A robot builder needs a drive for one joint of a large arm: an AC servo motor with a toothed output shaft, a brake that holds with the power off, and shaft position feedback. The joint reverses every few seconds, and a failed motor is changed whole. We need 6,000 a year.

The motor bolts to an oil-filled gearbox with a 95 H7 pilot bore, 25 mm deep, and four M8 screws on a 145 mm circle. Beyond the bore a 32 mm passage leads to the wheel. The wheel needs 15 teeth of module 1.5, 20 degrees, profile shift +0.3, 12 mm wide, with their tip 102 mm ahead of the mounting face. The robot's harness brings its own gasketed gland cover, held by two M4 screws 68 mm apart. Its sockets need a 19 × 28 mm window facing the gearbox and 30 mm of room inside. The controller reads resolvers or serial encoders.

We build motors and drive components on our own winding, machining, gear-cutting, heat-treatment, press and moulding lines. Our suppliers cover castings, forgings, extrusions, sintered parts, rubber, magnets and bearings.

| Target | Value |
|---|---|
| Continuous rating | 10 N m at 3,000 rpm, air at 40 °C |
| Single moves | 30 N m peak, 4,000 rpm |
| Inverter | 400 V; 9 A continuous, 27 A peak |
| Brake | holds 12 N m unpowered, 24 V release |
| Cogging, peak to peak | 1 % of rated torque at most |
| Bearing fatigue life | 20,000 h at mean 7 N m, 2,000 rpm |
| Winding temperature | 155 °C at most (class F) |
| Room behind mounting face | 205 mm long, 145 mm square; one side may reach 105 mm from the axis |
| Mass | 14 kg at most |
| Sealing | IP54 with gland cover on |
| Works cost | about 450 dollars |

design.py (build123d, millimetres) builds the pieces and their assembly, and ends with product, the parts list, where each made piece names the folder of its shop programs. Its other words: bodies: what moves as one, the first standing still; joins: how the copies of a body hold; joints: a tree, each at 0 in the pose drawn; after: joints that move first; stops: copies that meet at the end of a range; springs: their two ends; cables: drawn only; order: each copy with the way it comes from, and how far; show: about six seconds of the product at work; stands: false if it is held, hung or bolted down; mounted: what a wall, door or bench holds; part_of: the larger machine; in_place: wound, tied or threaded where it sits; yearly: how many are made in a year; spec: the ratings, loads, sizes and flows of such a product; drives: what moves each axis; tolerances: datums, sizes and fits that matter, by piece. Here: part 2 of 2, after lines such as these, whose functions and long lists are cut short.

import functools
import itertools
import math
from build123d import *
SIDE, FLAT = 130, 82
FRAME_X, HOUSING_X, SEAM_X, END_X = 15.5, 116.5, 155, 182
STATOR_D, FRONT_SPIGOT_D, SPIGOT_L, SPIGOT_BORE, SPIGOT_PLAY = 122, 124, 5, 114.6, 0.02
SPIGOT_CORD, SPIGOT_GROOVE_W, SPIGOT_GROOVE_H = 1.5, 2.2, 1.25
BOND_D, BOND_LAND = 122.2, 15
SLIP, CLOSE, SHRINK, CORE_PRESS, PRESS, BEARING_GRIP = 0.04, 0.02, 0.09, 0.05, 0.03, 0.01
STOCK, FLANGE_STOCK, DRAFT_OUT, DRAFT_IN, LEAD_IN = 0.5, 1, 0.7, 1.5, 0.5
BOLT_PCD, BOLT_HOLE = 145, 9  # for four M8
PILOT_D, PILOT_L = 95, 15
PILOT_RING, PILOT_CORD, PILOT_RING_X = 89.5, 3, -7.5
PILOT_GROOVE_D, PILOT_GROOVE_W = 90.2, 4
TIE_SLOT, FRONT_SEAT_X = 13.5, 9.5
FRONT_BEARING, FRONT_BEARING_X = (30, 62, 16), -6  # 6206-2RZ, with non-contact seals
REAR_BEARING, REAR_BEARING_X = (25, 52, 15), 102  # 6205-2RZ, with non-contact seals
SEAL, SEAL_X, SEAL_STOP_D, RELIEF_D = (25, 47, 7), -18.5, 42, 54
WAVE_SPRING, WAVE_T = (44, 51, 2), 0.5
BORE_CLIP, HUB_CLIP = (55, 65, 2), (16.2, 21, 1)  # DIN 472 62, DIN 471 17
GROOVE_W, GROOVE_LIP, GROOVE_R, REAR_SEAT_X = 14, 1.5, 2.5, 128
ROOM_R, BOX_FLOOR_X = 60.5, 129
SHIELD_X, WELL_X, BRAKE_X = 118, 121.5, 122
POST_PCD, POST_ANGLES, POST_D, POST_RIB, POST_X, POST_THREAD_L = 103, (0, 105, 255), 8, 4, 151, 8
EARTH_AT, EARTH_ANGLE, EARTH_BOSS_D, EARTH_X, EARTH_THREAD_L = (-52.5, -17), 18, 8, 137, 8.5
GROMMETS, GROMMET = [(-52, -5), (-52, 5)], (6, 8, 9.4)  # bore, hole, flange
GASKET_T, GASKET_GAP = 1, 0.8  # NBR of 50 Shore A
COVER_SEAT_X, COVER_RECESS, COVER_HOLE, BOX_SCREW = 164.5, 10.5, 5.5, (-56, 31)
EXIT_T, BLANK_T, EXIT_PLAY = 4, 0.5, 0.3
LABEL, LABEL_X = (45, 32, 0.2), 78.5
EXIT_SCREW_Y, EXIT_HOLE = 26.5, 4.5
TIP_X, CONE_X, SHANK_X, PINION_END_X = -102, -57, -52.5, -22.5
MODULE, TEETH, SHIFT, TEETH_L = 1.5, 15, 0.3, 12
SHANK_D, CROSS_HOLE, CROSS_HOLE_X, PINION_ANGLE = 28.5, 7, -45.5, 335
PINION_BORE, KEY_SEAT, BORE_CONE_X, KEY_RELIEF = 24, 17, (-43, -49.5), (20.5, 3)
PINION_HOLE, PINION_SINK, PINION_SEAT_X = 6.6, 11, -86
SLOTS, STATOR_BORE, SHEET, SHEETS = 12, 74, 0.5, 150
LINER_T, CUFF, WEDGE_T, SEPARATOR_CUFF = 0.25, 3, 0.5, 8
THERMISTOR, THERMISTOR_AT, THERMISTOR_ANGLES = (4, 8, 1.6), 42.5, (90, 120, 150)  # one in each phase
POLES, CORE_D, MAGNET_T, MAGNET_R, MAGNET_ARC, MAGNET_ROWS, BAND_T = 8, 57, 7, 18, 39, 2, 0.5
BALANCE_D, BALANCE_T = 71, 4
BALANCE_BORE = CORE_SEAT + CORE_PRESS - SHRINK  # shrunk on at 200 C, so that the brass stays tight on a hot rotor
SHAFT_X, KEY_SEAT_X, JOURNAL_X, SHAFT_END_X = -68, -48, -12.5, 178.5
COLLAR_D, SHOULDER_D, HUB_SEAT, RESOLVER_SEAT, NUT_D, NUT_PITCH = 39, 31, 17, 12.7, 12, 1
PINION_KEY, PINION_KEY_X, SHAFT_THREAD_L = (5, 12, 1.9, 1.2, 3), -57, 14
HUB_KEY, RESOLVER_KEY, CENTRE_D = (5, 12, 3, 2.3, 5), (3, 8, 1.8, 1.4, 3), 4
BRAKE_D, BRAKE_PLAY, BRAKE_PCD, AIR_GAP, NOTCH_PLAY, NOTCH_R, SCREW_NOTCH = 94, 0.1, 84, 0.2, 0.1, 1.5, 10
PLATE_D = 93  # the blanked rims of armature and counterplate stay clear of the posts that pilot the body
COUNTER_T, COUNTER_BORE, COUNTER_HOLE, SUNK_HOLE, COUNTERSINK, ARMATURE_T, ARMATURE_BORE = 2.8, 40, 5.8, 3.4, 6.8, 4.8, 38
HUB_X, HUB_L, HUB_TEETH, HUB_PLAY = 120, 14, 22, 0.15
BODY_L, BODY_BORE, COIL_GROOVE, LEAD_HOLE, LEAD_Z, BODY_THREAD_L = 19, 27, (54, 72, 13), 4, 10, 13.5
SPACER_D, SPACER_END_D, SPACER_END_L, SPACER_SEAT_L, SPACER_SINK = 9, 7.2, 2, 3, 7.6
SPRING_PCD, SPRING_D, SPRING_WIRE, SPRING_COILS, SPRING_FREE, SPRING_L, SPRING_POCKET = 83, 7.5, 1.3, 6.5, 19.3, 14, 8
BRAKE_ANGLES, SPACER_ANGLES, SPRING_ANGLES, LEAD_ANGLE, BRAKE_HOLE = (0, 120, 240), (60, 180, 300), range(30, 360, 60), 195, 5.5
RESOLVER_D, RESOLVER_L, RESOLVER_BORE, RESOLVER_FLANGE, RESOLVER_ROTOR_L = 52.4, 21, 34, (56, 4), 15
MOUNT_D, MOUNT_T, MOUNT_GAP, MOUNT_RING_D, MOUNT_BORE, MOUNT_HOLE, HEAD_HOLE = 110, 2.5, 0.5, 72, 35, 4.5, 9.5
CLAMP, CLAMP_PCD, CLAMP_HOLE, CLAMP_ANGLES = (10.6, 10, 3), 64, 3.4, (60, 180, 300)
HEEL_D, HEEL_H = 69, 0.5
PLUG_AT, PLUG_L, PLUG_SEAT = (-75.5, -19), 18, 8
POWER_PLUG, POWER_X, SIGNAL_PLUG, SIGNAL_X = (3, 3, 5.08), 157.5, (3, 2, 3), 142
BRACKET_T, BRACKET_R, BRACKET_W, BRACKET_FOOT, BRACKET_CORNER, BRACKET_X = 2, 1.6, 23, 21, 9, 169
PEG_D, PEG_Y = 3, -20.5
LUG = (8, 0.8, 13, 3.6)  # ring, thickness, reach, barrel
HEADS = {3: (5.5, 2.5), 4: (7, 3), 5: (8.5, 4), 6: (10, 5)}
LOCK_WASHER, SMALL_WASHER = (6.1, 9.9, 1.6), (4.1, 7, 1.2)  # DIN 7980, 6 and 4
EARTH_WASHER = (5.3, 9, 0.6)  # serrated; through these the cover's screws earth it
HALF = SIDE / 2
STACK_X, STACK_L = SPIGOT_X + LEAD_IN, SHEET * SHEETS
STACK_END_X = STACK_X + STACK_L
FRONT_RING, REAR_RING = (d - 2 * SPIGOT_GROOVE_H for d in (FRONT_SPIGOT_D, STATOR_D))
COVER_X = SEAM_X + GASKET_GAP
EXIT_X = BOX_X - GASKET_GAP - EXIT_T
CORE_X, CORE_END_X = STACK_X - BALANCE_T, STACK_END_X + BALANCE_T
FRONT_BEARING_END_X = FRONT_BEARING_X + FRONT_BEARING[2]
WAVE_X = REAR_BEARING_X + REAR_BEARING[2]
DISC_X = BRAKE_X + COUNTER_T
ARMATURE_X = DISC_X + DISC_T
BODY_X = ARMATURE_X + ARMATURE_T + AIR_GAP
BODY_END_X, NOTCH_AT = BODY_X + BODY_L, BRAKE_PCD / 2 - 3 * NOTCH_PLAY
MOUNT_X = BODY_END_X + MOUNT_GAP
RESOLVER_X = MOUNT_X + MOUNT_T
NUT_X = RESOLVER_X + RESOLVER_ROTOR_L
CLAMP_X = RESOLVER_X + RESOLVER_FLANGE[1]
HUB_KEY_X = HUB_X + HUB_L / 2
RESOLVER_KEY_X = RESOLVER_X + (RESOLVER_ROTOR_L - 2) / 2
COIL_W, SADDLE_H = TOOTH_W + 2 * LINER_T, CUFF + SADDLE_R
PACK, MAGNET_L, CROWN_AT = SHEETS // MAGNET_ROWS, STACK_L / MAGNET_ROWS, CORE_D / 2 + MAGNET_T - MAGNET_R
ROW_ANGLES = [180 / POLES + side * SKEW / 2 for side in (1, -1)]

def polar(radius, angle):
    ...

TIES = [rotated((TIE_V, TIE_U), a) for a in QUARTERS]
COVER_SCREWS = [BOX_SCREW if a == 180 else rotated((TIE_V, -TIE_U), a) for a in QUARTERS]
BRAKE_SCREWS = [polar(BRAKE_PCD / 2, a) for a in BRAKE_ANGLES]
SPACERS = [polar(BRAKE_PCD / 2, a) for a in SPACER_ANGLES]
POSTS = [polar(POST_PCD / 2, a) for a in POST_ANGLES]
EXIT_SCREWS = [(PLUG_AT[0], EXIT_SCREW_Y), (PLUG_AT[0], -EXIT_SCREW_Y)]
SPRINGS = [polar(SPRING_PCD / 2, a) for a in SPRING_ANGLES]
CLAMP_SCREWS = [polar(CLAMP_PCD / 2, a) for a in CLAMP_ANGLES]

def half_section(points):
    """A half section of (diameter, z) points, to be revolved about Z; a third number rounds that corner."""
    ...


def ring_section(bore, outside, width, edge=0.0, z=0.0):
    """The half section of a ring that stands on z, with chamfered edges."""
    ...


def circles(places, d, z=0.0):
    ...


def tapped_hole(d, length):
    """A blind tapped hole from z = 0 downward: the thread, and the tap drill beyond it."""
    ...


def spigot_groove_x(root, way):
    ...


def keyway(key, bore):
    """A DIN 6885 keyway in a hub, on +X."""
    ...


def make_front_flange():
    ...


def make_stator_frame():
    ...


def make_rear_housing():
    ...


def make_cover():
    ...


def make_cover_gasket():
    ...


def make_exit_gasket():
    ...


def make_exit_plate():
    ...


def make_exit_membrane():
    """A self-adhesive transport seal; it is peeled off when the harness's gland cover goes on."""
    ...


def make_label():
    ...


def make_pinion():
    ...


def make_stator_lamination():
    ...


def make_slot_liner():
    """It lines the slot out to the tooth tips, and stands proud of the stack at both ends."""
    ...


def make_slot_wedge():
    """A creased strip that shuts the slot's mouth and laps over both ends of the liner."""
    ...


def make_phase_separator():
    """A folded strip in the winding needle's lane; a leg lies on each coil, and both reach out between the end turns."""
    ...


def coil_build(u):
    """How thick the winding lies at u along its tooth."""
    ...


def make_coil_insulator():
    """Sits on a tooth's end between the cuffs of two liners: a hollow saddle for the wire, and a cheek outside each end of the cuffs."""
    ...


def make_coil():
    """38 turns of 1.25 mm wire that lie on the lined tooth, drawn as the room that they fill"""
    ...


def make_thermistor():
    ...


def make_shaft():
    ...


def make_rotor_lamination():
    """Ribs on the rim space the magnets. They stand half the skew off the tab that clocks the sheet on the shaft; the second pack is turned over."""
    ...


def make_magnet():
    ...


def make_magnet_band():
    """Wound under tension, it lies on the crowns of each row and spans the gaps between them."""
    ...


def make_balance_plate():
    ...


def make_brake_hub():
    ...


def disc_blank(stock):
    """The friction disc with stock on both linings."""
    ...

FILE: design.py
def make_friction_disc():
    """Phenolic friction compound; it slides on the hub's teeth, and is faced to the thickness that gives the air gap."""
    return disc_blank(0)


def brake_plate(bore, notches):
    """A ring with notches in its rim, each as the place of its round end and its width."""
    with BuildSketch() as sketch:
        Circle(PLATE_D / 2)
        Circle(bore / 2, mode=Mode.SUBTRACT)
        for (x, y), width in notches:
            with Locations(Location((x, y, 0), math.degrees(math.atan2(y, x))) * Location((3, 0, 0))):
                SlotCenterToCenter(6, width, mode=Mode.SUBTRACT)
        fillet([v for v in sketch.vertices() if math.hypot(v.X, v.Y) > PLATE_D / 2 - 0.1 and abs(v.Y) > 0.1], NOTCH_R)
    return sketch.sketch


def counterplate_blank():
    with BuildSketch() as sketch:
        Circle(PLATE_D / 2)
        Circle(COUNTER_BORE / 2, mode=Mode.SUBTRACT)
    return sketch.sketch


def make_counterplate():
    with BuildPart() as plate:
        extrude(counterplate_blank(), COUNTER_T)
        extrude(circles(BRAKE_SCREWS, COUNTER_HOLE), COUNTER_T, mode=Mode.SUBTRACT)
        with Locations(*[Location((x, y, 0), (180, 0, 0)) for x, y in SPACERS]):
            CounterSinkHole(SUNK_HOLE / 2, COUNTERSINK / 2, counter_sink_angle=90)
    return plate.part


def armature_outline(stock=0.0):
    """Three spacers take the armature's torque on the flanks of their notches, and stay clear of the ends; the other three stand free."""
    guides = [(polar(NOTCH_AT, a), SPACER_D + NOTCH_PLAY - 2 * stock) for a in SPACER_ANGLES]
    return brake_plate(ARMATURE_BORE, [(place, SCREW_NOTCH) for place in BRAKE_SCREWS] + guides)


def make_armature():
    with BuildPart() as armature:
        extrude(armature_outline(), ARMATURE_T)
    return armature.part


def spacer_profile():
    """Its length sets the air gap, and its end dowels it in the brake body. Each of the brake's six screws clamps through one,
    and the six are graded to 0.01 in length, so tightening does not bend the bearing shield."""
    end, high = SPACER_END_D - SLIP, BODY_X - DISC_X
    return [(SPACER_D - 0.6, 0), (SPACER_D, 0.3), (SPACER_D, high), (end, high), (end, high + SPACER_END_L - 0.3), (end - 0.6, high + SPACER_END_L)]


def make_brake_spacer():
    points = spacer_profile()
    with BuildPart() as spacer:
        revolve(half_section([(BRAKE_HOLE, points[0][1]), *points, (BRAKE_HOLE, points[-1][1])]), Axis.Z)
    return spacer.part


def make_brake_body():
    inner, outer, deep = COIL_GROOVE
    with BuildPart() as body:
        revolve(ring_section(BODY_BORE, BRAKE_D, BODY_L, LEAD_IN), Axis.Z)
        revolve(ring_section(inner, outer, deep), Axis.Z, mode=Mode.SUBTRACT)
        extrude(circles(SPRINGS, SPRING_POCKET), SPRING_L - AIR_GAP, mode=Mode.SUBTRACT)
        extrude(circles(BRAKE_SCREWS, BRAKE_HOLE), BODY_L, mode=Mode.SUBTRACT)
        with Locations(*[Location((x, y, 0), (180, 0, 0)) for x, y in SPACERS + BRAKE_SCREWS]):
            CounterSinkHole(SPACER_END_D / 2, SPACER_SINK / 2, SPACER_SEAT_L, counter_sink_angle=90)
        with Locations(*[Location((x, y, 0), (180, 0, 0)) for x, y in SPACERS]):
            add(tapped_hole(3, BODY_THREAD_L), mode=Mode.SUBTRACT)
        with BuildSketch(Plane((*polar(BRAKE_D / 2, LEAD_ANGLE), LEAD_Z), z_dir=(*polar(-1, LEAD_ANGLE), 0))):
            Circle(LEAD_HOLE / 2)
        extrude(amount=(BRAKE_D - outer) / 2 + 1, mode=Mode.SUBTRACT)
    return body.part


# Resolver


def mount_outer_profile():
    top, foot, register = MOUNT_T + RESOLVER_FLANGE[1], POST_X - MOUNT_X, MOUNT_D - CLOSE
    return [(register - 2 * LEAD_IN, foot), (register, foot + LEAD_IN), (register, MOUNT_T), (MOUNT_RING_D, MOUNT_T), (MOUNT_RING_D, top)]


def mount_seat_profile():
    """The ring is relieved inside its rim, so that each clamp rests on the rim and presses on the resolver's flange."""
    top, seat = MOUNT_T + RESOLVER_FLANGE[1], RESOLVER_FLANGE[0]
    relief = top - HEEL_H
    return [(HEEL_D + 2 * HEEL_H, top), (HEEL_D, relief), (seat + 2 * LEAD_IN, relief), (seat, relief - LEAD_IN), (seat, MOUNT_T), (MOUNT_BORE, MOUNT_T)]


def mount_skirt_profile():
    return [(MOUNT_BORE, 0), (BRAKE_D + 2 * MOUNT_GAP, 0), (BRAKE_D + 2 * MOUNT_GAP, POST_X - MOUNT_X)]


def make_resolver_mount():
    """A cap over the brake, which lifts off over the resolver's rotor; aluminium, so that the brake's stray field stays out of the resolver."""
    with BuildPart() as mount:
        revolve(half_section(mount_outer_profile() + mount_seat_profile() + mount_skirt_profile()), Axis.Z)
        extrude(circles(POSTS, MOUNT_HOLE, MOUNT_T), POST_X - RESOLVER_X, mode=Mode.SUBTRACT)
        extrude(circles(BRAKE_SCREWS, HEAD_HOLE), MOUNT_T, mode=Mode.SUBTRACT)
        extrude(circles(CLAMP_SCREWS, 3), MOUNT_T + RESOLVER_FLANGE[1], mode=Mode.SUBTRACT)
    return mount.part


def make_resolver_clamp():
    with BuildPart() as clamp:
        with BuildSketch():
            RectangleRounded(*CLAMP[:2], 1.5)
            Circle(CLAMP_HOLE / 2, mode=Mode.SUBTRACT)
        extrude(amount=CLAMP[2])
    return clamp.part


def make_resolver_stator():
    flange, thick, lip = RESOLVER_FLANGE[0] - CLOSE, RESOLVER_FLANGE[1], RESOLVER_D - 4
    with BuildPart() as stator:
        revolve(half_section([(RESOLVER_BORE, 0), (flange, 0), (flange, thick), (RESOLVER_D, thick), (RESOLVER_D, RESOLVER_L), (lip, RESOLVER_L),
                              (lip, RESOLVER_L - 2), (RESOLVER_BORE, RESOLVER_L - 2)]), Axis.Z)
    return stator.part


def make_resolver_rotor():
    """A keyed sleeve with the resolver's pack and the rotary transformer beside it."""
    with BuildPart() as rotor:
        revolve(ring_section(RESOLVER_SEAT, 20, RESOLVER_ROTOR_L, 0.3), Axis.Z)
        for z, width in ((1.5, 7), (9.5, 5)):
            revolve(ring_section(19, RESOLVER_BORE - 0.8, width, 0.3, z), Axis.Z)
        extrude(keyway(RESOLVER_KEY, RESOLVER_SEAT), RESOLVER_ROTOR_L, mode=Mode.SUBTRACT)
    return rotor.part


# Connections


def plug_size(ways):
    return tuple(round(n * ways[2] + 1.3, 1) for n in ways[:2])


def make_plug(ways):
    """A keyed panel plug: pins in a shroud, a flange, and two sprung barbs behind the panel."""
    (wide, high), (columns, rows, pitch) = plug_size(ways), ways
    with BuildPart() as plug:
        Box(wide, high, PLUG_L, align=(Align.CENTER, Align.CENTER, Align.MIN))
        with Locations((0, 0, PLUG_SEAT)):
            Box(wide + 3, high + 2, 1.2, align=(Align.CENTER, Align.CENTER, Align.MIN))
        with BuildSketch(Plane.XZ):
            barb = [(wide / 2, 2), (wide / 2 + 0.6, PLUG_SEAT - BRACKET_T - 0.6), (wide / 2 + 0.6, PLUG_SEAT - BRACKET_T)]
            Polygon(*barb, *[(-x, z) for x, z in reversed(barb)], align=None)
        extrude(amount=2, both=True)
        with BuildSketch(Plane.XY.offset(PLUG_L)):
            Rectangle(wide - 2, high - 2)
            with Locations((pitch / 2, high / 2 - 1)):
                Rectangle(1.2, 2, mode=Mode.SUBTRACT)
            with GridLocations(pitch, pitch, columns, rows):
                Circle(0.16 * pitch, mode=Mode.SUBTRACT)
        extrude(amount=-7, mode=Mode.SUBTRACT)
    return plug.part


def bracket_panel():
    """The upright of the bracket, by its height above the box's floor, with an opening for each plug."""
    with BuildSketch() as sketch:
        Rectangle(BRACKET_W, BRACKET_X - BOX_FLOOR_X, align=(Align.CENTER, Align.MIN))
        fillet(sketch.vertices().group_by(Axis.Y)[-1], 2)
        for x, ways in ((POWER_X, POWER_PLUG), (SIGNAL_X, SIGNAL_PLUG)):
            with Locations((0, x - BOX_FLOOR_X)):
                Rectangle(*[size + 0.2 for size in plug_size(ways)], mode=Mode.SUBTRACT)
    return sketch.sketch


def bracket_foot():
    """It keeps its full width up to the washer of one exit screw, to bear the push on the plugs, and has a hole for the housing's peg."""
    with BuildSketch() as sketch:
        with Locations((0, PLUG_AT[1] + PLUG_SEAT)):
            Rectangle(BRACKET_W, BRACKET_FOOT, align=(Align.CENTER, Align.MAX))
        chamfer(sketch.vertices().group_by(Axis.Y)[0], BRACKET_CORNER)
        fillet(sketch.vertices().sort_by(Axis.Y)[:4], 2)
        add(circles([(0, -EXIT_SCREW_Y)], EXIT_HOLE), mode=Mode.SUBTRACT)
        add(circles([(0, PEG_Y)], PEG_D + 0.3), mode=Mode.SUBTRACT)
    return sketch.sketch


def make_plug_bracket():
    """An angle at the end of the cable window."""
    t, face = BRACKET_T, PLUG_AT[1] + PLUG_SEAT
    with BuildPart() as bracket:
        extrude(bracket_foot(), t)
        with BuildSketch(Plane.XZ.offset(-face)):
            add(bracket_panel())
        extrude(amount=t)
        bend = bracket.edges().filter_by(Axis.X)
        fillet(bend.sort_by_distance((0, face - t, t))[0], BRACKET_R)
        fillet(bracket.edges().filter_by(Axis.X).sort_by_distance((0, face, 0))[0], BRACKET_R + t)
    return bracket.part


def make_earth_lug():
    ring, thick, reach, barrel = LUG
    with BuildPart() as lug:
        with BuildSketch():
            Circle(ring / 2)
            Rectangle(reach / 2 + 1, barrel - 0.6, align=(Align.MAX, Align.CENTER))
            Circle(4.3 / 2, mode=Mode.SUBTRACT)
        extrude(amount=thick)
        with BuildSketch(Plane.YZ.offset(-reach)):
            with Locations((0, barrel / 2 + 0.1)):
                Circle(barrel / 2)
        extrude(amount=reach / 2)
    return lug.part


def make_grommet():
    bore, hole, flange = GROMMET
    wall = WELL_X - SHIELD_X
    with BuildPart() as grommet:
        revolve(half_section([(bore, -1.2), (flange, -1.2), (flange, 0), (hole, 0), (hole, wall), (flange, wall), (flange, wall + 1.2), (bore, wall + 1.2)]), Axis.Z)
    return grommet.part


# Standard parts


def make_cap_screw(d, length):
    head, key = HEADS[d]
    with BuildPart() as screw:
        revolve(half_section([(0, -length), (0.8 * d, -length), (d, 0.1 * d - length), (d, 0), (head, 0), (head, 0.9 * d), (head - 0.2 * d, d), (0, d)]), Axis.Z)
        with BuildSketch(Plane.XY.offset(d)):
            RegularPolygon(key / 2, 6, major_radius=False)
        extrude(amount=-0.55 * d, mode=Mode.SUBTRACT)
    return screw.part


def make_countersunk_screw(d, length):
    """ISO 10642"""
    head = 2.24 * d
    with BuildPart() as screw:
        revolve(half_section([(0, -length), (0.8 * d, -length), (d, 0.1 * d - length), (d, (d - head) / 2), (head, 0), (0, 0)]), Axis.Z)
        with BuildSketch():
            RegularPolygon(d / 3, 6, major_radius=False)
        extrude(amount=-0.44 * d, mode=Mode.SUBTRACT)
    return screw.part


def make_ring(bore, outside, width, edge=0.0):
    with BuildPart() as ring:
        revolve(ring_section(bore, outside, width, edge), Axis.Z)
    return ring.part


def make_o_ring(bore, cord):
    with BuildPart() as ring:
        Torus((bore + cord) / 2, cord / 2)
    return ring.part


def make_bearing_ring(size, outer):
    """The outer ring is drawn with the seals and the track of the balls, which runs in the inner ring's groove"""
    bore, outside, width = size
    parting, ball = bore + 0.32 * (outside - bore), 0.3 * (outside - bore)
    with BuildPart() as ring:
        revolve(ring_section(parting + 0.6, outside, width, 0.3) if outer else ring_section(bore, parting, width, 0.3), Axis.Z)
        with Locations((0, 0, width / 2)):
            Torus((bore + outside) / 4, ball / 2 - SLIP * outer, mode=Mode.ADD if outer else Mode.SUBTRACT)
    return ring.part


def make_lip_seal():
    """DIN 3760 A; its lip faces the gearbox and is drawn 0.2 into the shaft."""
    bore, outside, width = SEAL
    with BuildPart() as seal:
        revolve(half_section([(outside, 0), (outside, width), (bore + 3, width), (bore + 2, 4), (bore - 0.4, 2), (bore + 2, 0.5), (bore + 6, 0.5),
                              (bore + 6, width - 2), (outside - 4, width - 2), (outside - 4, 0)]), Axis.Z)
    return seal.part


def make_retaining_ring(bore, outside, thickness):
    with BuildPart() as ring:
        revolve(ring_section(bore, outside, thickness), Axis.Z, 340)
    return ring.part


def make_wave_spring():
    """One gapped turn with four waves, drawn 0.1 into bearing and lip."""
    bore, outside, height = WAVE_SPRING
    swing = (height - WAVE_T) / 2 + 0.1
    with BuildPart() as spring:
        for angle in range(0, 346, 15):
            with BuildSketch(Plane.XZ.rotated((0, 0, angle))):
                with Locations(((bore + outside) / 4, height / 2 + swing * math.cos(math.radians(4 * angle)))):
                    Rectangle((outside - bore) / 2, WAVE_T)
        loft()
    return spring.part


def make_key(key):
    """DIN 6885 A, lying along Z with its underside on X = 0."""
    with BuildPart() as part:
        with BuildSketch(Plane.YZ):
            SlotOverall(key[1], key[0], rotation=90)
        extrude(amount=key[4])
    return part.part


def make_thin_nut():
    with BuildPart() as nut:
        with BuildSketch():
            RegularPolygon(9, 6, major_radius=False)
            Circle(NUT_D / 2, mode=Mode.SUBTRACT)
        extrude(amount=6)
    return nut.part


# Assembly: the motor lies on its side, pinion toward -x, box toward -y, label up


def at(x, place=(0, 0), turn=0, flip=False):
    """A station on the axis, a place beside it and a turn about it; flip points the piece's Z toward the pinion."""
    axis = Plane((x, 0, HALF), x_dir=(0, 1, 0), z_dir=(1, 0, 0))
    return axis.location * Location((*place, 0), (0, 0, turn)) * Rotation(180 * flip, 0, 0)


def on_rotor(x, turn=0, flip=False):
    return at(x, turn=PINION_ANGLE + turn, flip=flip)


def in_keyway(x, key, seat):
    return on_rotor(x) * Location((seat / 2 - key[2], 0, 0))


def spot(x, place=(0, 0)):
    return [x, place[0], HALF + place[1]]


def coil_top(u):
    return STACK_END_X + SADDLE_H + coil_build(u)


TEETH_ANGLES = range(0, 360, 360 // SLOTS)
SLOT_ANGLES = [a + 180 / SLOTS for a in TEETH_ANGLES]
POLE_ANGLES = range(0, 360, 360 // POLES)
GASKET_SINK = (GASKET_T - GASKET_GAP) / 2
SINK_DEPTH = (COUNTERSINK - 2.24 * 3) / 2

if __name__ == "__main__":
    stator_sheet, rotor_sheet, liner, insulator, coil = make_stator_lamination(), make_rotor_lamination(), make_slot_liner(), make_coil_insulator(), make_coil()
    magnet, balance_plate, spacer, clamp, grommet = make_magnet(), make_balance_plate(), make_brake_spacer(), make_resolver_clamp(), make_grommet()
    wedge, separator, thermistor, unit_screw = make_slot_wedge(), make_phase_separator(), make_thermistor(), make_countersunk_screw(3, 25)
    lock_washer, small_washer, earth_washer = make_ring(*LOCK_WASHER), make_ring(*SMALL_WASHER), make_ring(*EARTH_WASHER)
    spring = make_ring(SPRING_D - 2 * SPRING_WIRE, SPRING_D, SPRING_L)
    brake_coil = make_ring(COIL_GROOVE[0] + 0.2, COIL_GROOVE[1] - 0.2, COIL_GROOVE[2] - 0.5)
    screw = functools.cache(make_cap_screw)
    assembly = Compound(children=[
        at(0) * make_front_flange(),  # Front flange-1
        at(FRAME_X) * make_stator_frame(),  # Stator frame-1
        at(HOUSING_X) * make_rear_housing(),  # Rear housing-1
        at(COVER_X) * make_cover(),  # Cover-1
        at(SEAM_X - GASKET_SINK) * make_cover_gasket(),  # Cover gasket-1
        at(EXIT_X + EXIT_T - GASKET_SINK) * make_exit_gasket(),  # Exit gasket-1
        at(EXIT_X) * make_exit_plate(),  # Exit plate-1
        at(EXIT_X - BLANK_T) * make_exit_membrane(),  # Exit membrane-1
        Location((LABEL_X, 0, SIDE)) * make_label(),  # Label-1
        at(PILOT_RING_X) * make_o_ring(PILOT_RING, PILOT_CORD),  # Pilot O-ring-1
        at(spigot_groove_x(FRAME_X, 1)) * make_o_ring(FRONT_RING, SPIGOT_CORD),  # Flange O-ring-1
        at(spigot_groove_x(HOUSING_X, -1)) * make_o_ring(REAR_RING, SPIGOT_CORD),  # Housing O-ring-1
        *[at(FRONT_SEAT_X, p, flip=True) * lock_washer for p in TIES],  # Lock washer
        *[at(REAR_SEAT_X, p) * lock_washer for p in TIES],  # Lock washer
        *[at(FRONT_SEAT_X - LOCK_WASHER[2], p, flip=True) * screw(6, 20) for p in TIES],  # Flange screw
        *[at(REAR_SEAT_X + LOCK_WASHER[2], p) * screw(6, 25) for p in TIES],  # Housing screw
        *[at(COVER_SEAT_X, p) * earth_washer for p in COVER_SCREWS],  # Serrated washer
        *[at(COVER_SEAT_X + EARTH_WASHER[2], p) * screw(5, 20) for p in COVER_SCREWS],  # Cover screw
        *[at(STACK_X + k * SHEET) * stator_sheet for k in range(SHEETS)],  # Stator lamination
        *[at(STACK_X - CUFF, turn=a) * liner for a in SLOT_ANGLES],  # Slot liner
        *[at(STACK_X - CUFF, turn=a) * wedge for a in SLOT_ANGLES],  # Slot wedge
        *[at(STACK_X - SEPARATOR_CUFF, turn=a) * separator for a in SLOT_ANGLES],  # Phase separator
        *[at(STACK_X, turn=a, flip=True) * insulator for a in TEETH_ANGLES],  # Coil insulator
        *[at(STACK_END_X, turn=a) * insulator for a in TEETH_ANGLES],  # Coil insulator
        *[at(STACK_X, turn=a) * coil for a in TEETH_ANGLES],  # Coil
        *[at(coil_top(THERMISTOR_AT), polar(THERMISTOR_AT, a), a) * Rotation(0, -180 / SLOTS, 0) * thermistor for a in THERMISTOR_ANGLES],  # Thermistor
        on_rotor(0) * make_shaft(),  # Shaft-1
        *[on_rotor(STACK_X + k * SHEET) * rotor_sheet for k in range(PACK)],  # Rotor lamination
        *[on_rotor(STACK_X + (k + 1) * SHEET, flip=True) * rotor_sheet for k in range(PACK, SHEETS)],  # Rotor lamination
        *[on_rotor(STACK_X + row * MAGNET_L, first + a) * magnet for row, first in enumerate(ROW_ANGLES) for a in POLE_ANGLES],  # Magnet
        on_rotor(STACK_X) * make_magnet_band(),  # Magnet band-1
        *[on_rotor(x) * balance_plate for x in (CORE_X, STACK_END_X)],  # Balance plate
        on_rotor(0) * make_pinion(),  # Pinion-1
        in_keyway(PINION_KEY_X, PINION_KEY, KEY_SEAT) * make_key(PINION_KEY),  # Pinion key-1
        at(PINION_SEAT_X, flip=True) * screw(6, 30),  # Pinion screw-1

        at(SEAL_X) * make_lip_seal(),  # Shaft seal-1
        at(FRONT_BEARING_X) * make_bearing_ring(FRONT_BEARING, outer=False),  # Front bearing inner ring-1
        at(FRONT_BEARING_X) * make_bearing_ring(FRONT_BEARING, outer=True),  # Front bearing outer ring-1
        at(FRONT_BEARING_END_X) * make_retaining_ring(*BORE_CLIP),  # Bore retaining ring-1
        at(REAR_BEARING_X) * make_bearing_ring(REAR_BEARING, outer=False),  # Rear bearing inner ring-1
        at(REAR_BEARING_X) * make_bearing_ring(REAR_BEARING, outer=True),  # Rear bearing outer ring-1
        at(WAVE_X) * make_wave_spring(),  # Wave spring-1
        in_keyway(HUB_KEY_X, HUB_KEY, HUB_SEAT) * make_key(HUB_KEY),  # Hub key-1
        on_rotor(HUB_X) * make_brake_hub(),  # Brake hub-1
        at(HUB_X + HUB_L) * make_retaining_ring(*HUB_CLIP),  # Hub retaining ring-1
        at(BRAKE_X) * make_counterplate(),  # Counterplate-1
        *[at(DISC_X, p) * spacer for p in SPACERS + BRAKE_SCREWS],  # Brake spacer
        *[at(BRAKE_X + SINK_DEPTH, p, flip=True) * unit_screw for p in SPACERS],  # Counterplate screw
        on_rotor(DISC_X) * make_friction_disc(),  # Friction disc-1
        at(ARMATURE_X) * make_armature(),  # Armature-1
        *[at(ARMATURE_X + ARMATURE_T, p) * spring for p in SPRINGS],  # Brake spring
        at(BODY_X) * make_brake_body(),  # Brake body-1
        at(BODY_X + 0.5) * brake_coil,  # Brake coil-1
        at(MOUNT_X) * make_resolver_mount(),  # Resolver mount-1
        *[at(BODY_END_X, p) * screw(5, 40) for p in BRAKE_SCREWS],  # Brake screw
        *[at(RESOLVER_X, p) * screw(4, 12) for p in POSTS],  # Mount screw
        in_keyway(RESOLVER_KEY_X, RESOLVER_KEY, RESOLVER_SEAT) * make_key(RESOLVER_KEY),  # Resolver key-1
        on_rotor(RESOLVER_X) * make_resolver_rotor(),  # Resolver rotor-1
        at(RESOLVER_X) * make_resolver_stator(),  # Resolver stator-1
        at(NUT_X) * make_thin_nut(),  # Resolver nut-1
        *[at(CLAMP_X, p, a) * clamp for p, a in zip(CLAMP_SCREWS, CLAMP_ANGLES)],  # Resolver clamp
        *[at(CLAMP_X + CLAMP[2], p) * screw(3, 8) for p in CLAMP_SCREWS],  # Clamp screw
        *[at(SHIELD_X, p) * grommet for p in GROMMETS],  # Grommet
        at(BOX_FLOOR_X, (PLUG_AT[0], 0)) * make_plug_bracket(),  # Plug bracket-1
        *[at(BOX_FLOOR_X + BRACKET_T, p) * small_washer for p in EXIT_SCREWS],  # Small lock washer
        *[at(BOX_FLOOR_X + BRACKET_T + SMALL_WASHER[2], p) * screw(4, 12) for p in EXIT_SCREWS],  # Exit screw
        at(POWER_X, PLUG_AT) * Rotation(-90, 0, 0) * make_plug(POWER_PLUG),  # Power plug-1
        at(SIGNAL_X, PLUG_AT) * Rotation(-90, 0, 0) * make_plug(SIGNAL_PLUG),  # Resolver plug-1
        at(EARTH_X, EARTH_AT, EARTH_ANGLE) * make_earth_lug(),  # Earth lug-1
        at(EARTH_X + LUG[1], EARTH_AT) * small_washer,  # Small lock washer-3
        at(EARTH_X + LUG[1] + SMALL_WASHER[2], EARTH_AT) * screw(4, 8),  # Earth screw-1
    ])


# Leads

FORE, AFT, UP = [-1, 0, 0], [1, 0, 0], [0, 0, 1]
LANE_X, CROSS_X, PHASE_D, LINK_D, THIN_D, SIGNAL_D = 110.5, 112.6, 2.2, 2, 1.2, 3.2
PHASES = {"red": (180, 50.9), "white": (210, 48.7), "blue": (240, 46.5)}  # first coil and lane of U, V and W
DROP_X = 148.5  # the phase leads cross to their plug under the resolver's mount


def cable(d, colour, through):
    return {"d": d, "finish": f"{colour} plastic", "through": [["stator", list(point), list(way)] for point, way in through]}


def lead(d, colour, *corners):
    """A lead through (station, place) corners, bent at a little over three diameters."""
    path = Wire(FilletPolyline(*[tuple(spot(*c)) for c in corners], radius=3.1 * d).edges())
    lengths = [0, *itertools.accumulate(edge.length / path.length for edge in path.order_edges())]
    return cable(d, colour, [(path @ min(t, 1), path % min(t, 1)) for t in lengths])


def arc(d, colour, radius, stations):
    """A lead that runs clockwise round the end turns, through (station, angle) points."""
    return cable(d, colour, [(spot(x, polar(radius, a)), [0, *polar(1, a - 90)]) for x, a in stations])


def link(start, end, radius):
    """Winding wire in a glass sleeve, from one coil's end turns to another's in a lane of its own behind them."""
    low = coil_top(radius) + LINK_D / 2
    lane = [(LANE_X, a) for a in (start - 20, (start + end) / 2, end + 20)] if start - end > 40 else [(low + 0.8, (start + end) / 2)]
    return arc(LINK_D, "yellow", radius, [(low, start - 3), *lane, (low, end + 3)])


def into_pin(column, row, bend):
    """The last two corners of a lead that turns into the power plug from bend behind it."""
    x, across = POWER_X + row * POWER_PLUG[2], PLUG_AT[0] + column * POWER_PLUG[2]
    return (x, (across, PLUG_AT[1] - bend)), (x, (across, PLUG_AT[1]))


def beside(place, distance, angle):
    return tuple(a + b for a, b in zip(place, polar(distance, angle)))


def phase_lead(colour, column):
    """It rises from its first coil, crosses over the links, and passes the first grommet."""
    angle, radius = PHASES[colour][0], (52, 41, 44)[column + 1]
    bore, low, last = beside(GROMMETS[0], 1.35, 55 - 120 * column), DROP_X - 2.1 * abs(column), into_pin(column, 1, 9.5)
    start = polar(radius, angle + 5 if column < 0 else angle - 10)
    first = [(coil_top(radius), start), (CROSS_X, bore)] if column < 0 else [(coil_top(radius), start), (CROSS_X, start), (CROSS_X, bore)]
    return lead(PHASE_D, colour, *first, (low, bore), (low, (-62 + column, -19 - 1.3 * column)), (low, last[0][1]), *last)


def thermistor_link(start, end):
    x = coil_top(THERMISTOR_AT) + THERMISTOR[2] / 2
    return arc(THIN_D, "orange", THERMISTOR_AT, [(x, start - 5), (x + 0.5, (start + end) / 2), (x, end + 5)])


def thermistor_lead(column, side):
    """From one end of the chain of thermistors, through the second grommet."""
    angle, radius = THERMISTOR_ANGLES[-(side > 0)], THERMISTOR_AT + 1.2 * side
    bore, last, x = beside(GROMMETS[1], side, 90), into_pin(column, 0, 4.9 + 0.7 * side), coil_top(radius) + THERMISTOR[2] + THIN_D / 2
    way = [(CROSS_X + 1, angle)] if side > 0 else [(LANE_X, a) for a in range(angle + 15, 170, 20)]
    first = [(station, polar(radius, a)) for station, a in [(x, angle), *way]]
    lane = -61.5 + 0.7 * side
    riser = (lane, bore[1])
    return lead(THIN_D, "orange", *first, (CROSS_X + 1.5 - side / 2, bore), (EARTH_X, bore), (EARTH_X, riser), (POWER_X, riser), (POWER_X, (lane, last[0][1][1])), *last)


def brake_lead(colour, column, side):
    x, last = BODY_X + LEAD_Z, into_pin(column, -1, 4.9 + 0.7 * side)
    start, clear = [beside(polar(r, LEAD_ANGLE), 0.7 * side, LEAD_ANGLE + 90) for r in (COIL_GROOVE[1] / 2 - 0.1, MOUNT_D / 2 + 1.5)]
    return lead(THIN_D, colour, (x, start), (x, clear), (last[0][0], clear), (last[0][0], (0.5 * side - 64, last[0][1][1])), *last)


def earth_lead():
    x, last = EARTH_X + LUG[3] / 2 + 0.1, into_pin(-1, -1, 7)
    return lead(PHASE_D, "green", (x - 0.2, beside(EARTH_AT, LUG[2], 180 + EARTH_ANGLE)), (x - 0.2, last[0][1]), *last)


def resolver_cable():
    """It passes over the power leads and comes down behind them."""
    x, behind = RESOLVER_X + 12, (PLUG_AT[0], PLUG_AT[1] - 13)
    return lead(SIGNAL_D, "yellow", (x, polar(RESOLVER_D / 2, LEAD_ANGLE)), (x, polar(HALF, LEAD_ANGLE)), (x, behind), (SIGNAL_X, behind), (SIGNAL_X, PLUG_AT))


# Supplies, all from the robot's controller, whose harness comes in through the exit plate and ends in two sockets on the plugs:
#   inverter, 400 V with its fuses and current limit: 7.5 A for 10 N m and 24 A for 30 N m, 355 V at the top speed of 4000 rpm
#     -> power plug -> leads U, V, W of 1.5 mm2 -> four coils in series each, in star
#   brake output, 24 V 0.9 A -> power plug -> red and black lead -> brake coil; a stop cuts this and the inverter, and the springs clamp the disc
#   thermistor input, 2.5 V 1 mA -> power plug -> two orange leads -> three PTC in series, one on the end turns of each phase
#   protective earth -> power plug -> green lead of 1.5 mm2 -> earth screw in the rear housing -> cover screws and serrated washers -> cover
#   measuring board, 7 V 10 kHz 50 mA -> resolver plug -> three screened pairs (excitation, sine, cosine) -> resolver
# The continuous rating is 10 N m at 3000 rpm, 3.1 kW. Copper 107 W, iron 67 W, brake and friction 31 W then take the winding to
# about 125 C, on the gearbox in air of 40 C. Top speed and peak torque are for single moves.
cables = [
    *[phase_lead(colour, column) for colour, column in zip(PHASES, (-1, 0, 1))],
    *[link(first - 90 * k, first - 90 * (k + 1), lane) for first, lane in PHASES.values() for k in range(3)],
    *[link(first + 90, first + 60, PHASES["blue"][1]) for first in (240, 210)],
    *[thermistor_link(start, end) for end, start in itertools.pairwise(THERMISTOR_ANGLES)],
    thermistor_lead(0, 1),
    thermistor_lead(1, -1),
    brake_lead("red", 0, 1),
    brake_lead("black", 1, -1),
    earth_lead(),
    resolver_cable(),
]


def copies(name, count=1, first=1):
    return [f"{name}-{k}" for k in range(first, first + count)]


def put(names, way=None, travel=None):
    step = {"put": [f"{names}-1"] if isinstance(names, str) else names}
    return {**step, "from": way, "travel": travel} if way else step


def stacked(name, sheets):
    """Sheets that drop from the die onto a mandrel, and are baked there into one pack."""
    return {"group": name, "steps": [put(sheets[:1]), *[put([sheet], AFT, 5) for sheet in sheets[1:]]]}


def made(folder, material, finish, **more):
    return {"folder": folder, "material": material, "finish": finish, **more}


def bought(name, material, finish, grams, **more):
    return {"bought": name, "material": material, "finish": finish, "grams": grams, **more}


ORANGE = "#d2603c paint"
SPIGOT_LANDS = (LEAD_IN, SPIGOT_L - 2 * LEAD_IN)  # on each side of the O-ring's groove
KEY_WAY = [0, *polar(1, PINION_ANGLE)]
stator_sheets, rotor_sheets = copies("Stator lamination", SHEETS), copies("Rotor lamination", SHEETS)
rotor_packs = [rotor_sheets[:PACK], rotor_sheets[PACK:]]
bonded_sheets = stator_sheets[round(BOND_LAND / SHEET):-round(BOND_LAND / SHEET)]
magnet_rows = [copies("Magnet", POLES, 1 + row * POLES) for row in range(MAGNET_ROWS)]

THREAD_LOCKED = {"Shaft-1": ["Pinion screw-1", "Resolver nut-1"], "Rear housing-1": copies("Brake screw", 3) + copies("Mount screw", 3),
                 "Brake body-1": copies("Counterplate screw", 3), "Resolver mount-1": copies("Clamp screw", 3)}

product = {
    "name": "AC servo motor with pinion, brake and resolver for a robot joint",
    "yearly": 6000,
    "part_of": "industrial robot arm",
    "stands": False,
    "mounted": ["Front flange-1"],
    "pieces": {
        "Front flange": made("front_flange", "aluminium A356", ORANGE),
        "Stator frame": made("stator_frame", "aluminium 6063-T6", ORANGE),
        "Rear housing": made("rear_housing", "aluminium A380", ORANGE),
        "Cover": made("cover", "aluminium A380", ORANGE),
        "Cover gasket": made("cover_gasket", "rubber NBR", "black rubber"),
        "Exit gasket": made("exit_gasket", "rubber NBR", "black rubber"),
        "Exit plate": made("exit_plate", "mild steel S235", ORANGE),
        "Exit membrane": made("exit_membrane", "rubber NBR", "black rubber"),
        "Label": made("label", "PET", "#e4dcd8 plastic"),
        "Stator lamination": made("stator_lamination", "electrical steel M400-50A", "steel"),
        "Coil insulator": made("coil_insulator", "PBT-GF30 V0", "#e6d9a0 plastic"),
        "Shaft": made("shaft", "alloy steel 42CrMo4", "steel"),
        "Rotor lamination": made("rotor_lamination", "electrical steel M400-50A", "steel"),
        "Balance plate": made("balance_plate", "brass C260", "brass"),
        "Pinion": made("pinion", "case-hardening steel 16MnCr5", "#82787c steel"),
        "Brake hub": made("brake_hub", "steel C45", "steel"),
        "Counterplate": made("counterplate", "steel C45", "steel"),
        "Brake spacer": made("brake_spacer", "free-cutting steel 11SMnPb30", "steel"),
        "Friction disc": made("friction_disc", "bakelite", "#5a4632 plastic"),  # a phenolic friction lining of 0.35 to 0.45 on steel
        "Armature": made("armature", "mild steel S235", "steel"),
        "Brake spring": made("brake_spring", "spring steel", "steel"),
        "Brake body": made("brake_body", "mild steel S235", "zinc steel"),
        "Resolver mount": made("resolver_mount", "aluminium 6061-T6", "aluminium"),
        "Resolver clamp": made("resolver_clamp", "structural steel S355", "zinc steel"),
        "Plug bracket": made("plug_bracket", "galvanised steel DX51D", "zinc steel"),
        "Slot liner": bought("aramid slot paper 0.25 mm, class H, cut and creased", "card", "#efe8d0 plastic", 0.8, flexible=True),
        "Slot wedge": bought("aramid slot wedge 0.5 mm, class H, creased", "card", "#efe8d0 plastic", 0.4, flexible=True),
        "Phase separator": bought("aramid phase paper 0.25 mm, class H, folded", "card", "#efe8d0 plastic", 0.6, flexible=True),
        "Coil": bought("enamelled copper wire 1.25 mm, inverter grade, class H, 38 turns", "copper", "copper", 85),
        "Thermistor": bought("PTC thermistor 140 C, one of a triplet to DIN 44082", "ceramic", "black plastic", 0.3),
        "Magnet": bought("NdFeB crowned arc magnet N38UH, 7 x 37.5 mm, nickel plated", "neodymium", "nickel", 38),
        "Magnet band": bought("glass-fibre banding tape with epoxy resin", "glass fibre", "#cdbf8a plastic", 14),
        "Brake coil": bought("potted brake coil 24 V 22 W, 690 turns of 0.335 mm copper", "copper", "copper", 125),
        "Resolver stator": bought("brushless resolver size 21, 1 speed, 7 V 10 kHz", "steel", "aluminium", 200),
        "Resolver rotor": bought("brushless resolver size 21, 1 speed, 7 V 10 kHz", "steel", "steel", 80),
        "Front bearing inner ring": bought("ball bearing 6206-2RZ 30 x 62 x 16", "bearing steel 100Cr6", "steel", 60),
        "Front bearing outer ring": bought("ball bearing 6206-2RZ 30 x 62 x 16", "bearing steel 100Cr6", "steel", 140),
        "Rear bearing inner ring": bought("ball bearing 6205-2RZ 25 x 52 x 15", "bearing steel 100Cr6", "steel", 40),
        "Rear bearing outer ring": bought("ball bearing 6205-2RZ 25 x 52 x 15", "bearing steel 100Cr6", "steel", 90),
        "Shaft seal": bought("shaft seal DIN 3760 A 25 x 47 x 7", "rubber FKM", "#3a2a24 rubber", 14),
        "Pilot O-ring": {"bought": f"ORING {PILOT_RING}x{PILOT_CORD}", "material": "rubber NBR", "finish": "black rubber"},
        "Flange O-ring": {"bought": f"ORING {FRONT_RING}x{SPIGOT_CORD}", "material": "rubber NBR", "finish": "black rubber"},
        "Housing O-ring": {"bought": f"ORING {REAR_RING}x{SPIGOT_CORD}", "material": "rubber NBR", "finish": "black rubber"},
        "Bore retaining ring": bought("retaining ring (circlip) DIN 472 62 x 2", "spring steel", "blackened steel", 11, flexible=True),
        "Hub retaining ring": bought("retaining ring (circlip) DIN 471 17 x 1", "spring steel", "blackened steel", 0.8, flexible=True),
        "Wave spring": bought("wave spring washer 44 x 51 x 0.5, free height 3.5, 150 N", "spring steel", "blackened steel", 2, flexible=True),
        "Pinion key": bought("low parallel key DIN 6885-3 A 5 x 3 x 12", "steel C45", "steel", 1.3),
        "Hub key": bought("parallel key DIN 6885 A 5 x 5 x 12", "steel C45", "steel", 2.1),
        "Resolver key": bought("parallel key DIN 6885 A 3 x 3 x 8", "steel C45", "steel", 0.5),
        "Serrated washer": bought("serrated lock washer 5.3 x 9 x 0.6, for earth contact", "spring steel", ORANGE, 0.2),
        "Lock washer": bought("spring lock washer DIN 7980 6", "spring steel", ORANGE, 0.6),
        "Small lock washer": bought("spring lock washer DIN 7980 4", "spring steel", "zinc steel", 0.2),
        "Flange screw": {"bought": "ISO4762 M6x20", "finish": ORANGE},
        "Housing screw": {"bought": "ISO4762 M6x25", "finish": ORANGE},
        "Cover screw": {"bought": "ISO4762 M5x20", "finish": ORANGE},
        "Pinion screw": {"bought": "ISO4762 M6x30", "finish": "blackened steel"},
        "Brake screw": {"bought": "ISO4762 M5x40"},  # tightened to 3 N m
        "Counterplate screw": {"bought": "ISO10642 M3x25"},  # long enough to bite before the springs are pressed
        "Mount screw": {"bought": "ISO4762 M4x12"},
        "Clamp screw": {"bought": "ISO4762 M3x8"},  # tightened to 0.6 N m once the resolver is turned to its null
        "Exit screw": {"bought": "ISO4762 M4x12"},  # tightened to 2.8 N m
        "Earth screw": {"bought": "ISO4762 M4x8"},
        "Resolver nut": {"bought": "ISO4035 M12x1"},
        "Grommet": bought("cable grommet 6 x 8", "silicone", "black rubber", 0.3),
        "Power plug": bought("keyed panel plug, 9 pins, 600 V 25 A", "PA6", "black plastic", 9),
        "Resolver plug": bought("keyed panel plug, 6 gold-plated pins", "PA6", "black plastic", 2),
        "Earth lug": bought("crimp ring terminal M4, 1.5 mm2", "copper", "tin", 0.8),
    },
    "bodies": {
        "stator": ["Front flange-1"],
        "rotor": ["Shaft-1", *rotor_sheets, *copies("Magnet", POLES * MAGNET_ROWS), "Magnet band-1", *copies("Balance plate", 2), "Pinion-1", "Pinion key-1",
                  "Pinion screw-1", "Front bearing inner ring-1", "Rear bearing inner ring-1", "Hub key-1", "Brake hub-1",
                  "Hub retaining ring-1", "Friction disc-1", "Resolver key-1", "Resolver rotor-1", "Resolver nut-1"],  # the disc also floats on its hub by half the air gap
        "armature": ["Armature-1"],
    },
    "joins": [
        *[[*pair, "glue"] for pack in (stator_sheets, *rotor_packs) for pair in itertools.pairwise(pack)],  # baked into packs by the strip's bonding varnish
        *[[sheet, "Stator frame-1", "glue" if sheet in bonded_sheets else "press"] for sheet in stator_sheets],
        *[[liner, stator_sheets[0], "glue"] for liner in copies("Slot liner", SLOTS)],  # by the impregnating varnish, as are all parts of the winding
        *[[wedge, liner, "glue"] for wedge, liner in zip(copies("Slot wedge", SLOTS), copies("Slot liner", SLOTS))],
        *[[separator, coil, "glue"] for separator, coil in zip(copies("Phase separator", SLOTS), copies("Coil", SLOTS))],
        *[[cap, stator_sheets[0 if k < SLOTS else -1], "glue"] for k, cap in enumerate(copies("Coil insulator", 2 * SLOTS))],
        *[[coil, cap, "glue"] for coil, cap in zip(copies("Coil", SLOTS), copies("Coil insulator", SLOTS))],
        *[[name, f"Coil-{TEETH_ANGLES.index(angle) + 1}", "glue"] for name, angle in zip(copies("Thermistor", 3), THERMISTOR_ANGLES)],
        *[[name, "Shaft-1", "press"] for name in (*rotor_sheets, *copies("Balance plate", 2), "Pinion-1", "Front bearing inner ring-1", "Rear bearing inner ring-1")],
        *[[magnet, pack[PACK // 2], "glue"] for pack, row in zip(rotor_packs, magnet_rows) for magnet in row],
        ["Magnet band-1", "Magnet-1", "glue"],
        ["Shaft seal-1", "Front flange-1", "press"],
        ["Brake coil-1", "Brake body-1", "glue"],
        ["Power plug-1", "Plug bracket-1", "snap"],
        ["Resolver plug-1", "Plug bracket-1", "snap"],
        ["Exit membrane-1", "Exit plate-1", "glue"],
        ["Label-1", "Stator frame-1", "glue"],
        *[[name, held, "glue"] for held, names in THREAD_LOCKED.items() for name in names],
    ],
    "joints": [
        {"name": "brake", "type": "slide", "on": "stator", "moves": "armature", "at": spot(ARMATURE_X), "axis": AFT, "range": [0, AIR_GAP]},
        {"name": "rotor", "type": "hinge", "on": "stator", "moves": "rotor", "at": spot(0), "axis": AFT, "after": {"brake": AIR_GAP}},
    ],
    "stops": [
        {"joint": "brake", "at": 0, "between": ["Armature-1", "Friction disc-1"]},
        {"joint": "brake", "at": AIR_GAP, "between": ["Armature-1", "Brake body-1"]},
    ],
    "springs": [{"copy": name, "from": ["armature", spot(ARMATURE_X + ARMATURE_T, p)], "to": ["stator", spot(ARMATURE_X + ARMATURE_T + SPRING_L, p)]}
                for name, p in zip(copies("Brake spring", len(SPRINGS)), SPRINGS)],
    "drives": [  # all twelve coils drive all sixteen magnets; the brake's coil pulls the armature off, but is no axis of the controller
        {"joint": "rotor", "by": ["Coil-1", "Magnet-1"], "rated": 10, "peak": 30, "speed": 24000, "brake": True},
    ],
    "tolerances": {  # the two spigots keep both bearings in line with stator and pilot
        "Front flange": {"features": [*[{"at": [(FRONT_SPIGOT_D - SPIGOT_PLAY) / 2, 0, FRAME_X + land], "size": "js6"} for land in SPIGOT_LANDS],
                                      # The pilot, on each side of its O-ring's groove, for the gearbox's H7 bore
                                      *[{"at": [PILOT_D / 2, 0, PILOT_RING_X + side * PILOT_GROOVE_W], "size": "h6"} for side in (1, -1)]]},
        "Rear housing": {"features": [{"at": [(STATOR_D - SPIGOT_PLAY) / 2, 0, -land], "size": "js6"} for land in SPIGOT_LANDS]},
        "Stator frame": {"features": [{"at": [FRONT_SPIGOT_D / 2, 0, SPIGOT_L / 2], "size": "JS6"},
                                      {"at": [STATOR_D / 2, 0, HOUSING_X - FRAME_X - SPIGOT_L / 2], "size": "JS6"}]},
        "Balance plate": {"features": [{"at": [BALANCE_BORE / 2, 0, BALANCE_T / 2], "size": "H7"}]},  # for its shrink fit
    },
    "cables": cables,
    "order": [
        stacked("stator pack", stator_sheets),
        stacked("front rotor pack", rotor_packs[0]),
        stacked("rear rotor pack", rotor_packs[1]),
        {"group": "wound stator", "steps": [
            put(["@stator pack"]),
            put(copies("Slot liner", SLOTS), AFT, STACK_L + 2 * CUFF),
            put(copies("Coil insulator", SLOTS), FORE, 10),
            put(copies("Coil insulator", SLOTS, SLOTS + 1), AFT, 10),
            {"put": copies("Coil", SLOTS), "in_place": "wound"},
            put(copies("Slot wedge", SLOTS), AFT, STACK_L + 20),
            put(copies("Phase separator", SLOTS), AFT, STACK_L + 25),
            put(copies("Thermistor", 3), AFT, 15),
        ]},
        {"group": "rotor core", "steps": [
            put("Shaft"),
            *[put([name], AFT, SHAFT_END_X) for name in ("Balance plate-1", "@front rotor pack", "@rear rotor pack", "Balance plate-2")],
            *[put([name], [0, *polar(1, PINION_ANGLE + first + a)], 15) for row, first in zip(magnet_rows, ROW_ANGLES) for name, a in zip(row, POLE_ANGLES)],
            {"put": ["Magnet band-1"], "in_place": "wound"},
            put(["Rear bearing inner ring-1", "Rear bearing outer ring-1"], AFT, 90),
        ]},
        {"group": "front shield", "steps": [
            put("Front flange"),
            put(["Front bearing inner ring-1", "Front bearing outer ring-1"], AFT, 35),
            put("Bore retaining ring", AFT, 20),
        ]},
        {"group": "front end", "steps": [  # the shaft stands in a sleeve anvil, on its shoulder for the brake hub, so no press force passes a bearing's balls
            put(["@rotor core"]),
            put(["@front shield"], FORE, 90),  # pressed by the bearing's inner ring, through the seal's bore
            put("Shaft seal", FORE, 40),
            put("Pinion key", KEY_WAY, 90),
            put("Pinion", FORE, 50),  # its shank is wider than the seal's lip, so it follows the seal
            put("Pinion screw", FORE, 80),
            put("Flange O-ring", AFT, SHAFT_END_X),
        ]},
        {"group": "rear end", "steps": [
            put("Rear housing"),
            put(copies("Grommet", 2), AFT, 50),
            put("Wave spring", FORE, 25),
            put("Housing O-ring", FORE, 25),
        ]},
        {"group": "brake unit", "steps": [  # built with the pockets upward; gap, release and torque are tested before it goes in
            put("Brake body"),
            put("Brake coil", FORE, 20),
            put(copies("Brake spring", len(SPRINGS)), FORE, 20),
            put(copies("Brake spacer", 6), FORE, 20),
            put("Armature", FORE, 20),
            put("Friction disc", FORE, 20),
            put("Counterplate", FORE, 20),
            put(copies("Counterplate screw", 3), FORE, 30),
        ]},
        {"group": "plugs", "steps": [put("Plug bracket"), put(["Power plug-1", "Resolver plug-1"], UP, 15)]},
        put("Stator frame"),
        put(["@wound stator"], FORE, 100),
        put(["@front end"], FORE, 180),
        put(copies("Lock washer", 4), FORE, 65),
        put(copies("Flange screw", 4), FORE, 80),
        put(["@rear end"], AFT, 90),
        put(copies("Lock washer", 4, 5), AFT, 55),
        put(copies("Housing screw", 4), AFT, 80),
        {"put": ["Hub key-1"], "path": [[3.2 * v for v in KEY_WAY], [70, 0, 0]]},
        put("Brake hub", AFT, 70),
        put("Hub retaining ring", AFT, 55),
        put(["@brake unit"], AFT, 60),
        put(copies("Brake screw", 3), AFT, 80),
        *[{"put": [name], "path": [[-2, 0, 0], [0, -35, 0]]} for name in ("Exit gasket-1", "Exit plate-1")],
        put(["@plugs"], AFT, 50),
        put(copies("Small lock washer", 2), AFT, 55),
        put(copies("Exit screw", 2), AFT, 60),
        put("Earth lug", AFT, 50),
        put(["Small lock washer-3"], AFT, 50),
        put("Earth screw", AFT, 55),
        put("Resolver mount", AFT, 40),
        put(copies("Mount screw", 3), AFT, 40),
        {"put": ["Resolver key-1"], "path": [[2 * v for v in KEY_WAY], [25, 0, 0]]},
        put("Resolver rotor", AFT, 35),
        put("Resolver nut", AFT, 15),
        put("Resolver stator", AFT, 35),
        put(copies("Resolver clamp", 3), AFT, 30),
        put(copies("Clamp screw", 3), AFT, 35),
        put("Exit membrane", FORE, 20),
        put("Cover gasket", AFT, 30),
        put("Cover", AFT, 30),
        put(copies("Serrated washer", 4), AFT, 25),
        put(copies("Cover screw", 4), AFT, 40),
        put("Pilot O-ring", FORE, 100),
        put("Label", UP, 10),
    ],
    "spec": {
        "grams": 12000,
        "volts": 400,
        "watts": 3100,
        "mates": [["Front flange-1", f"PCD {BOLT_PCD}"]],
        "loads": [
            {"joint": "rotor", "newton_metres": 30},
            {"on": "Pinion-1", "newtons": 2800, "way": [0, 0, -1], "at": spot(TIP_X + TEETH_L / 2)},
        ],
    },
    "show": [
        {"move": {"brake": AIR_GAP}, "seconds": 0.4},
        {"move": {"rotor": 1080}, "seconds": 2.8},
        {"move": {"rotor": 0}, "seconds": 2.4},
        {"move": {"brake": 0}, "seconds": 0.4},
    ],
}
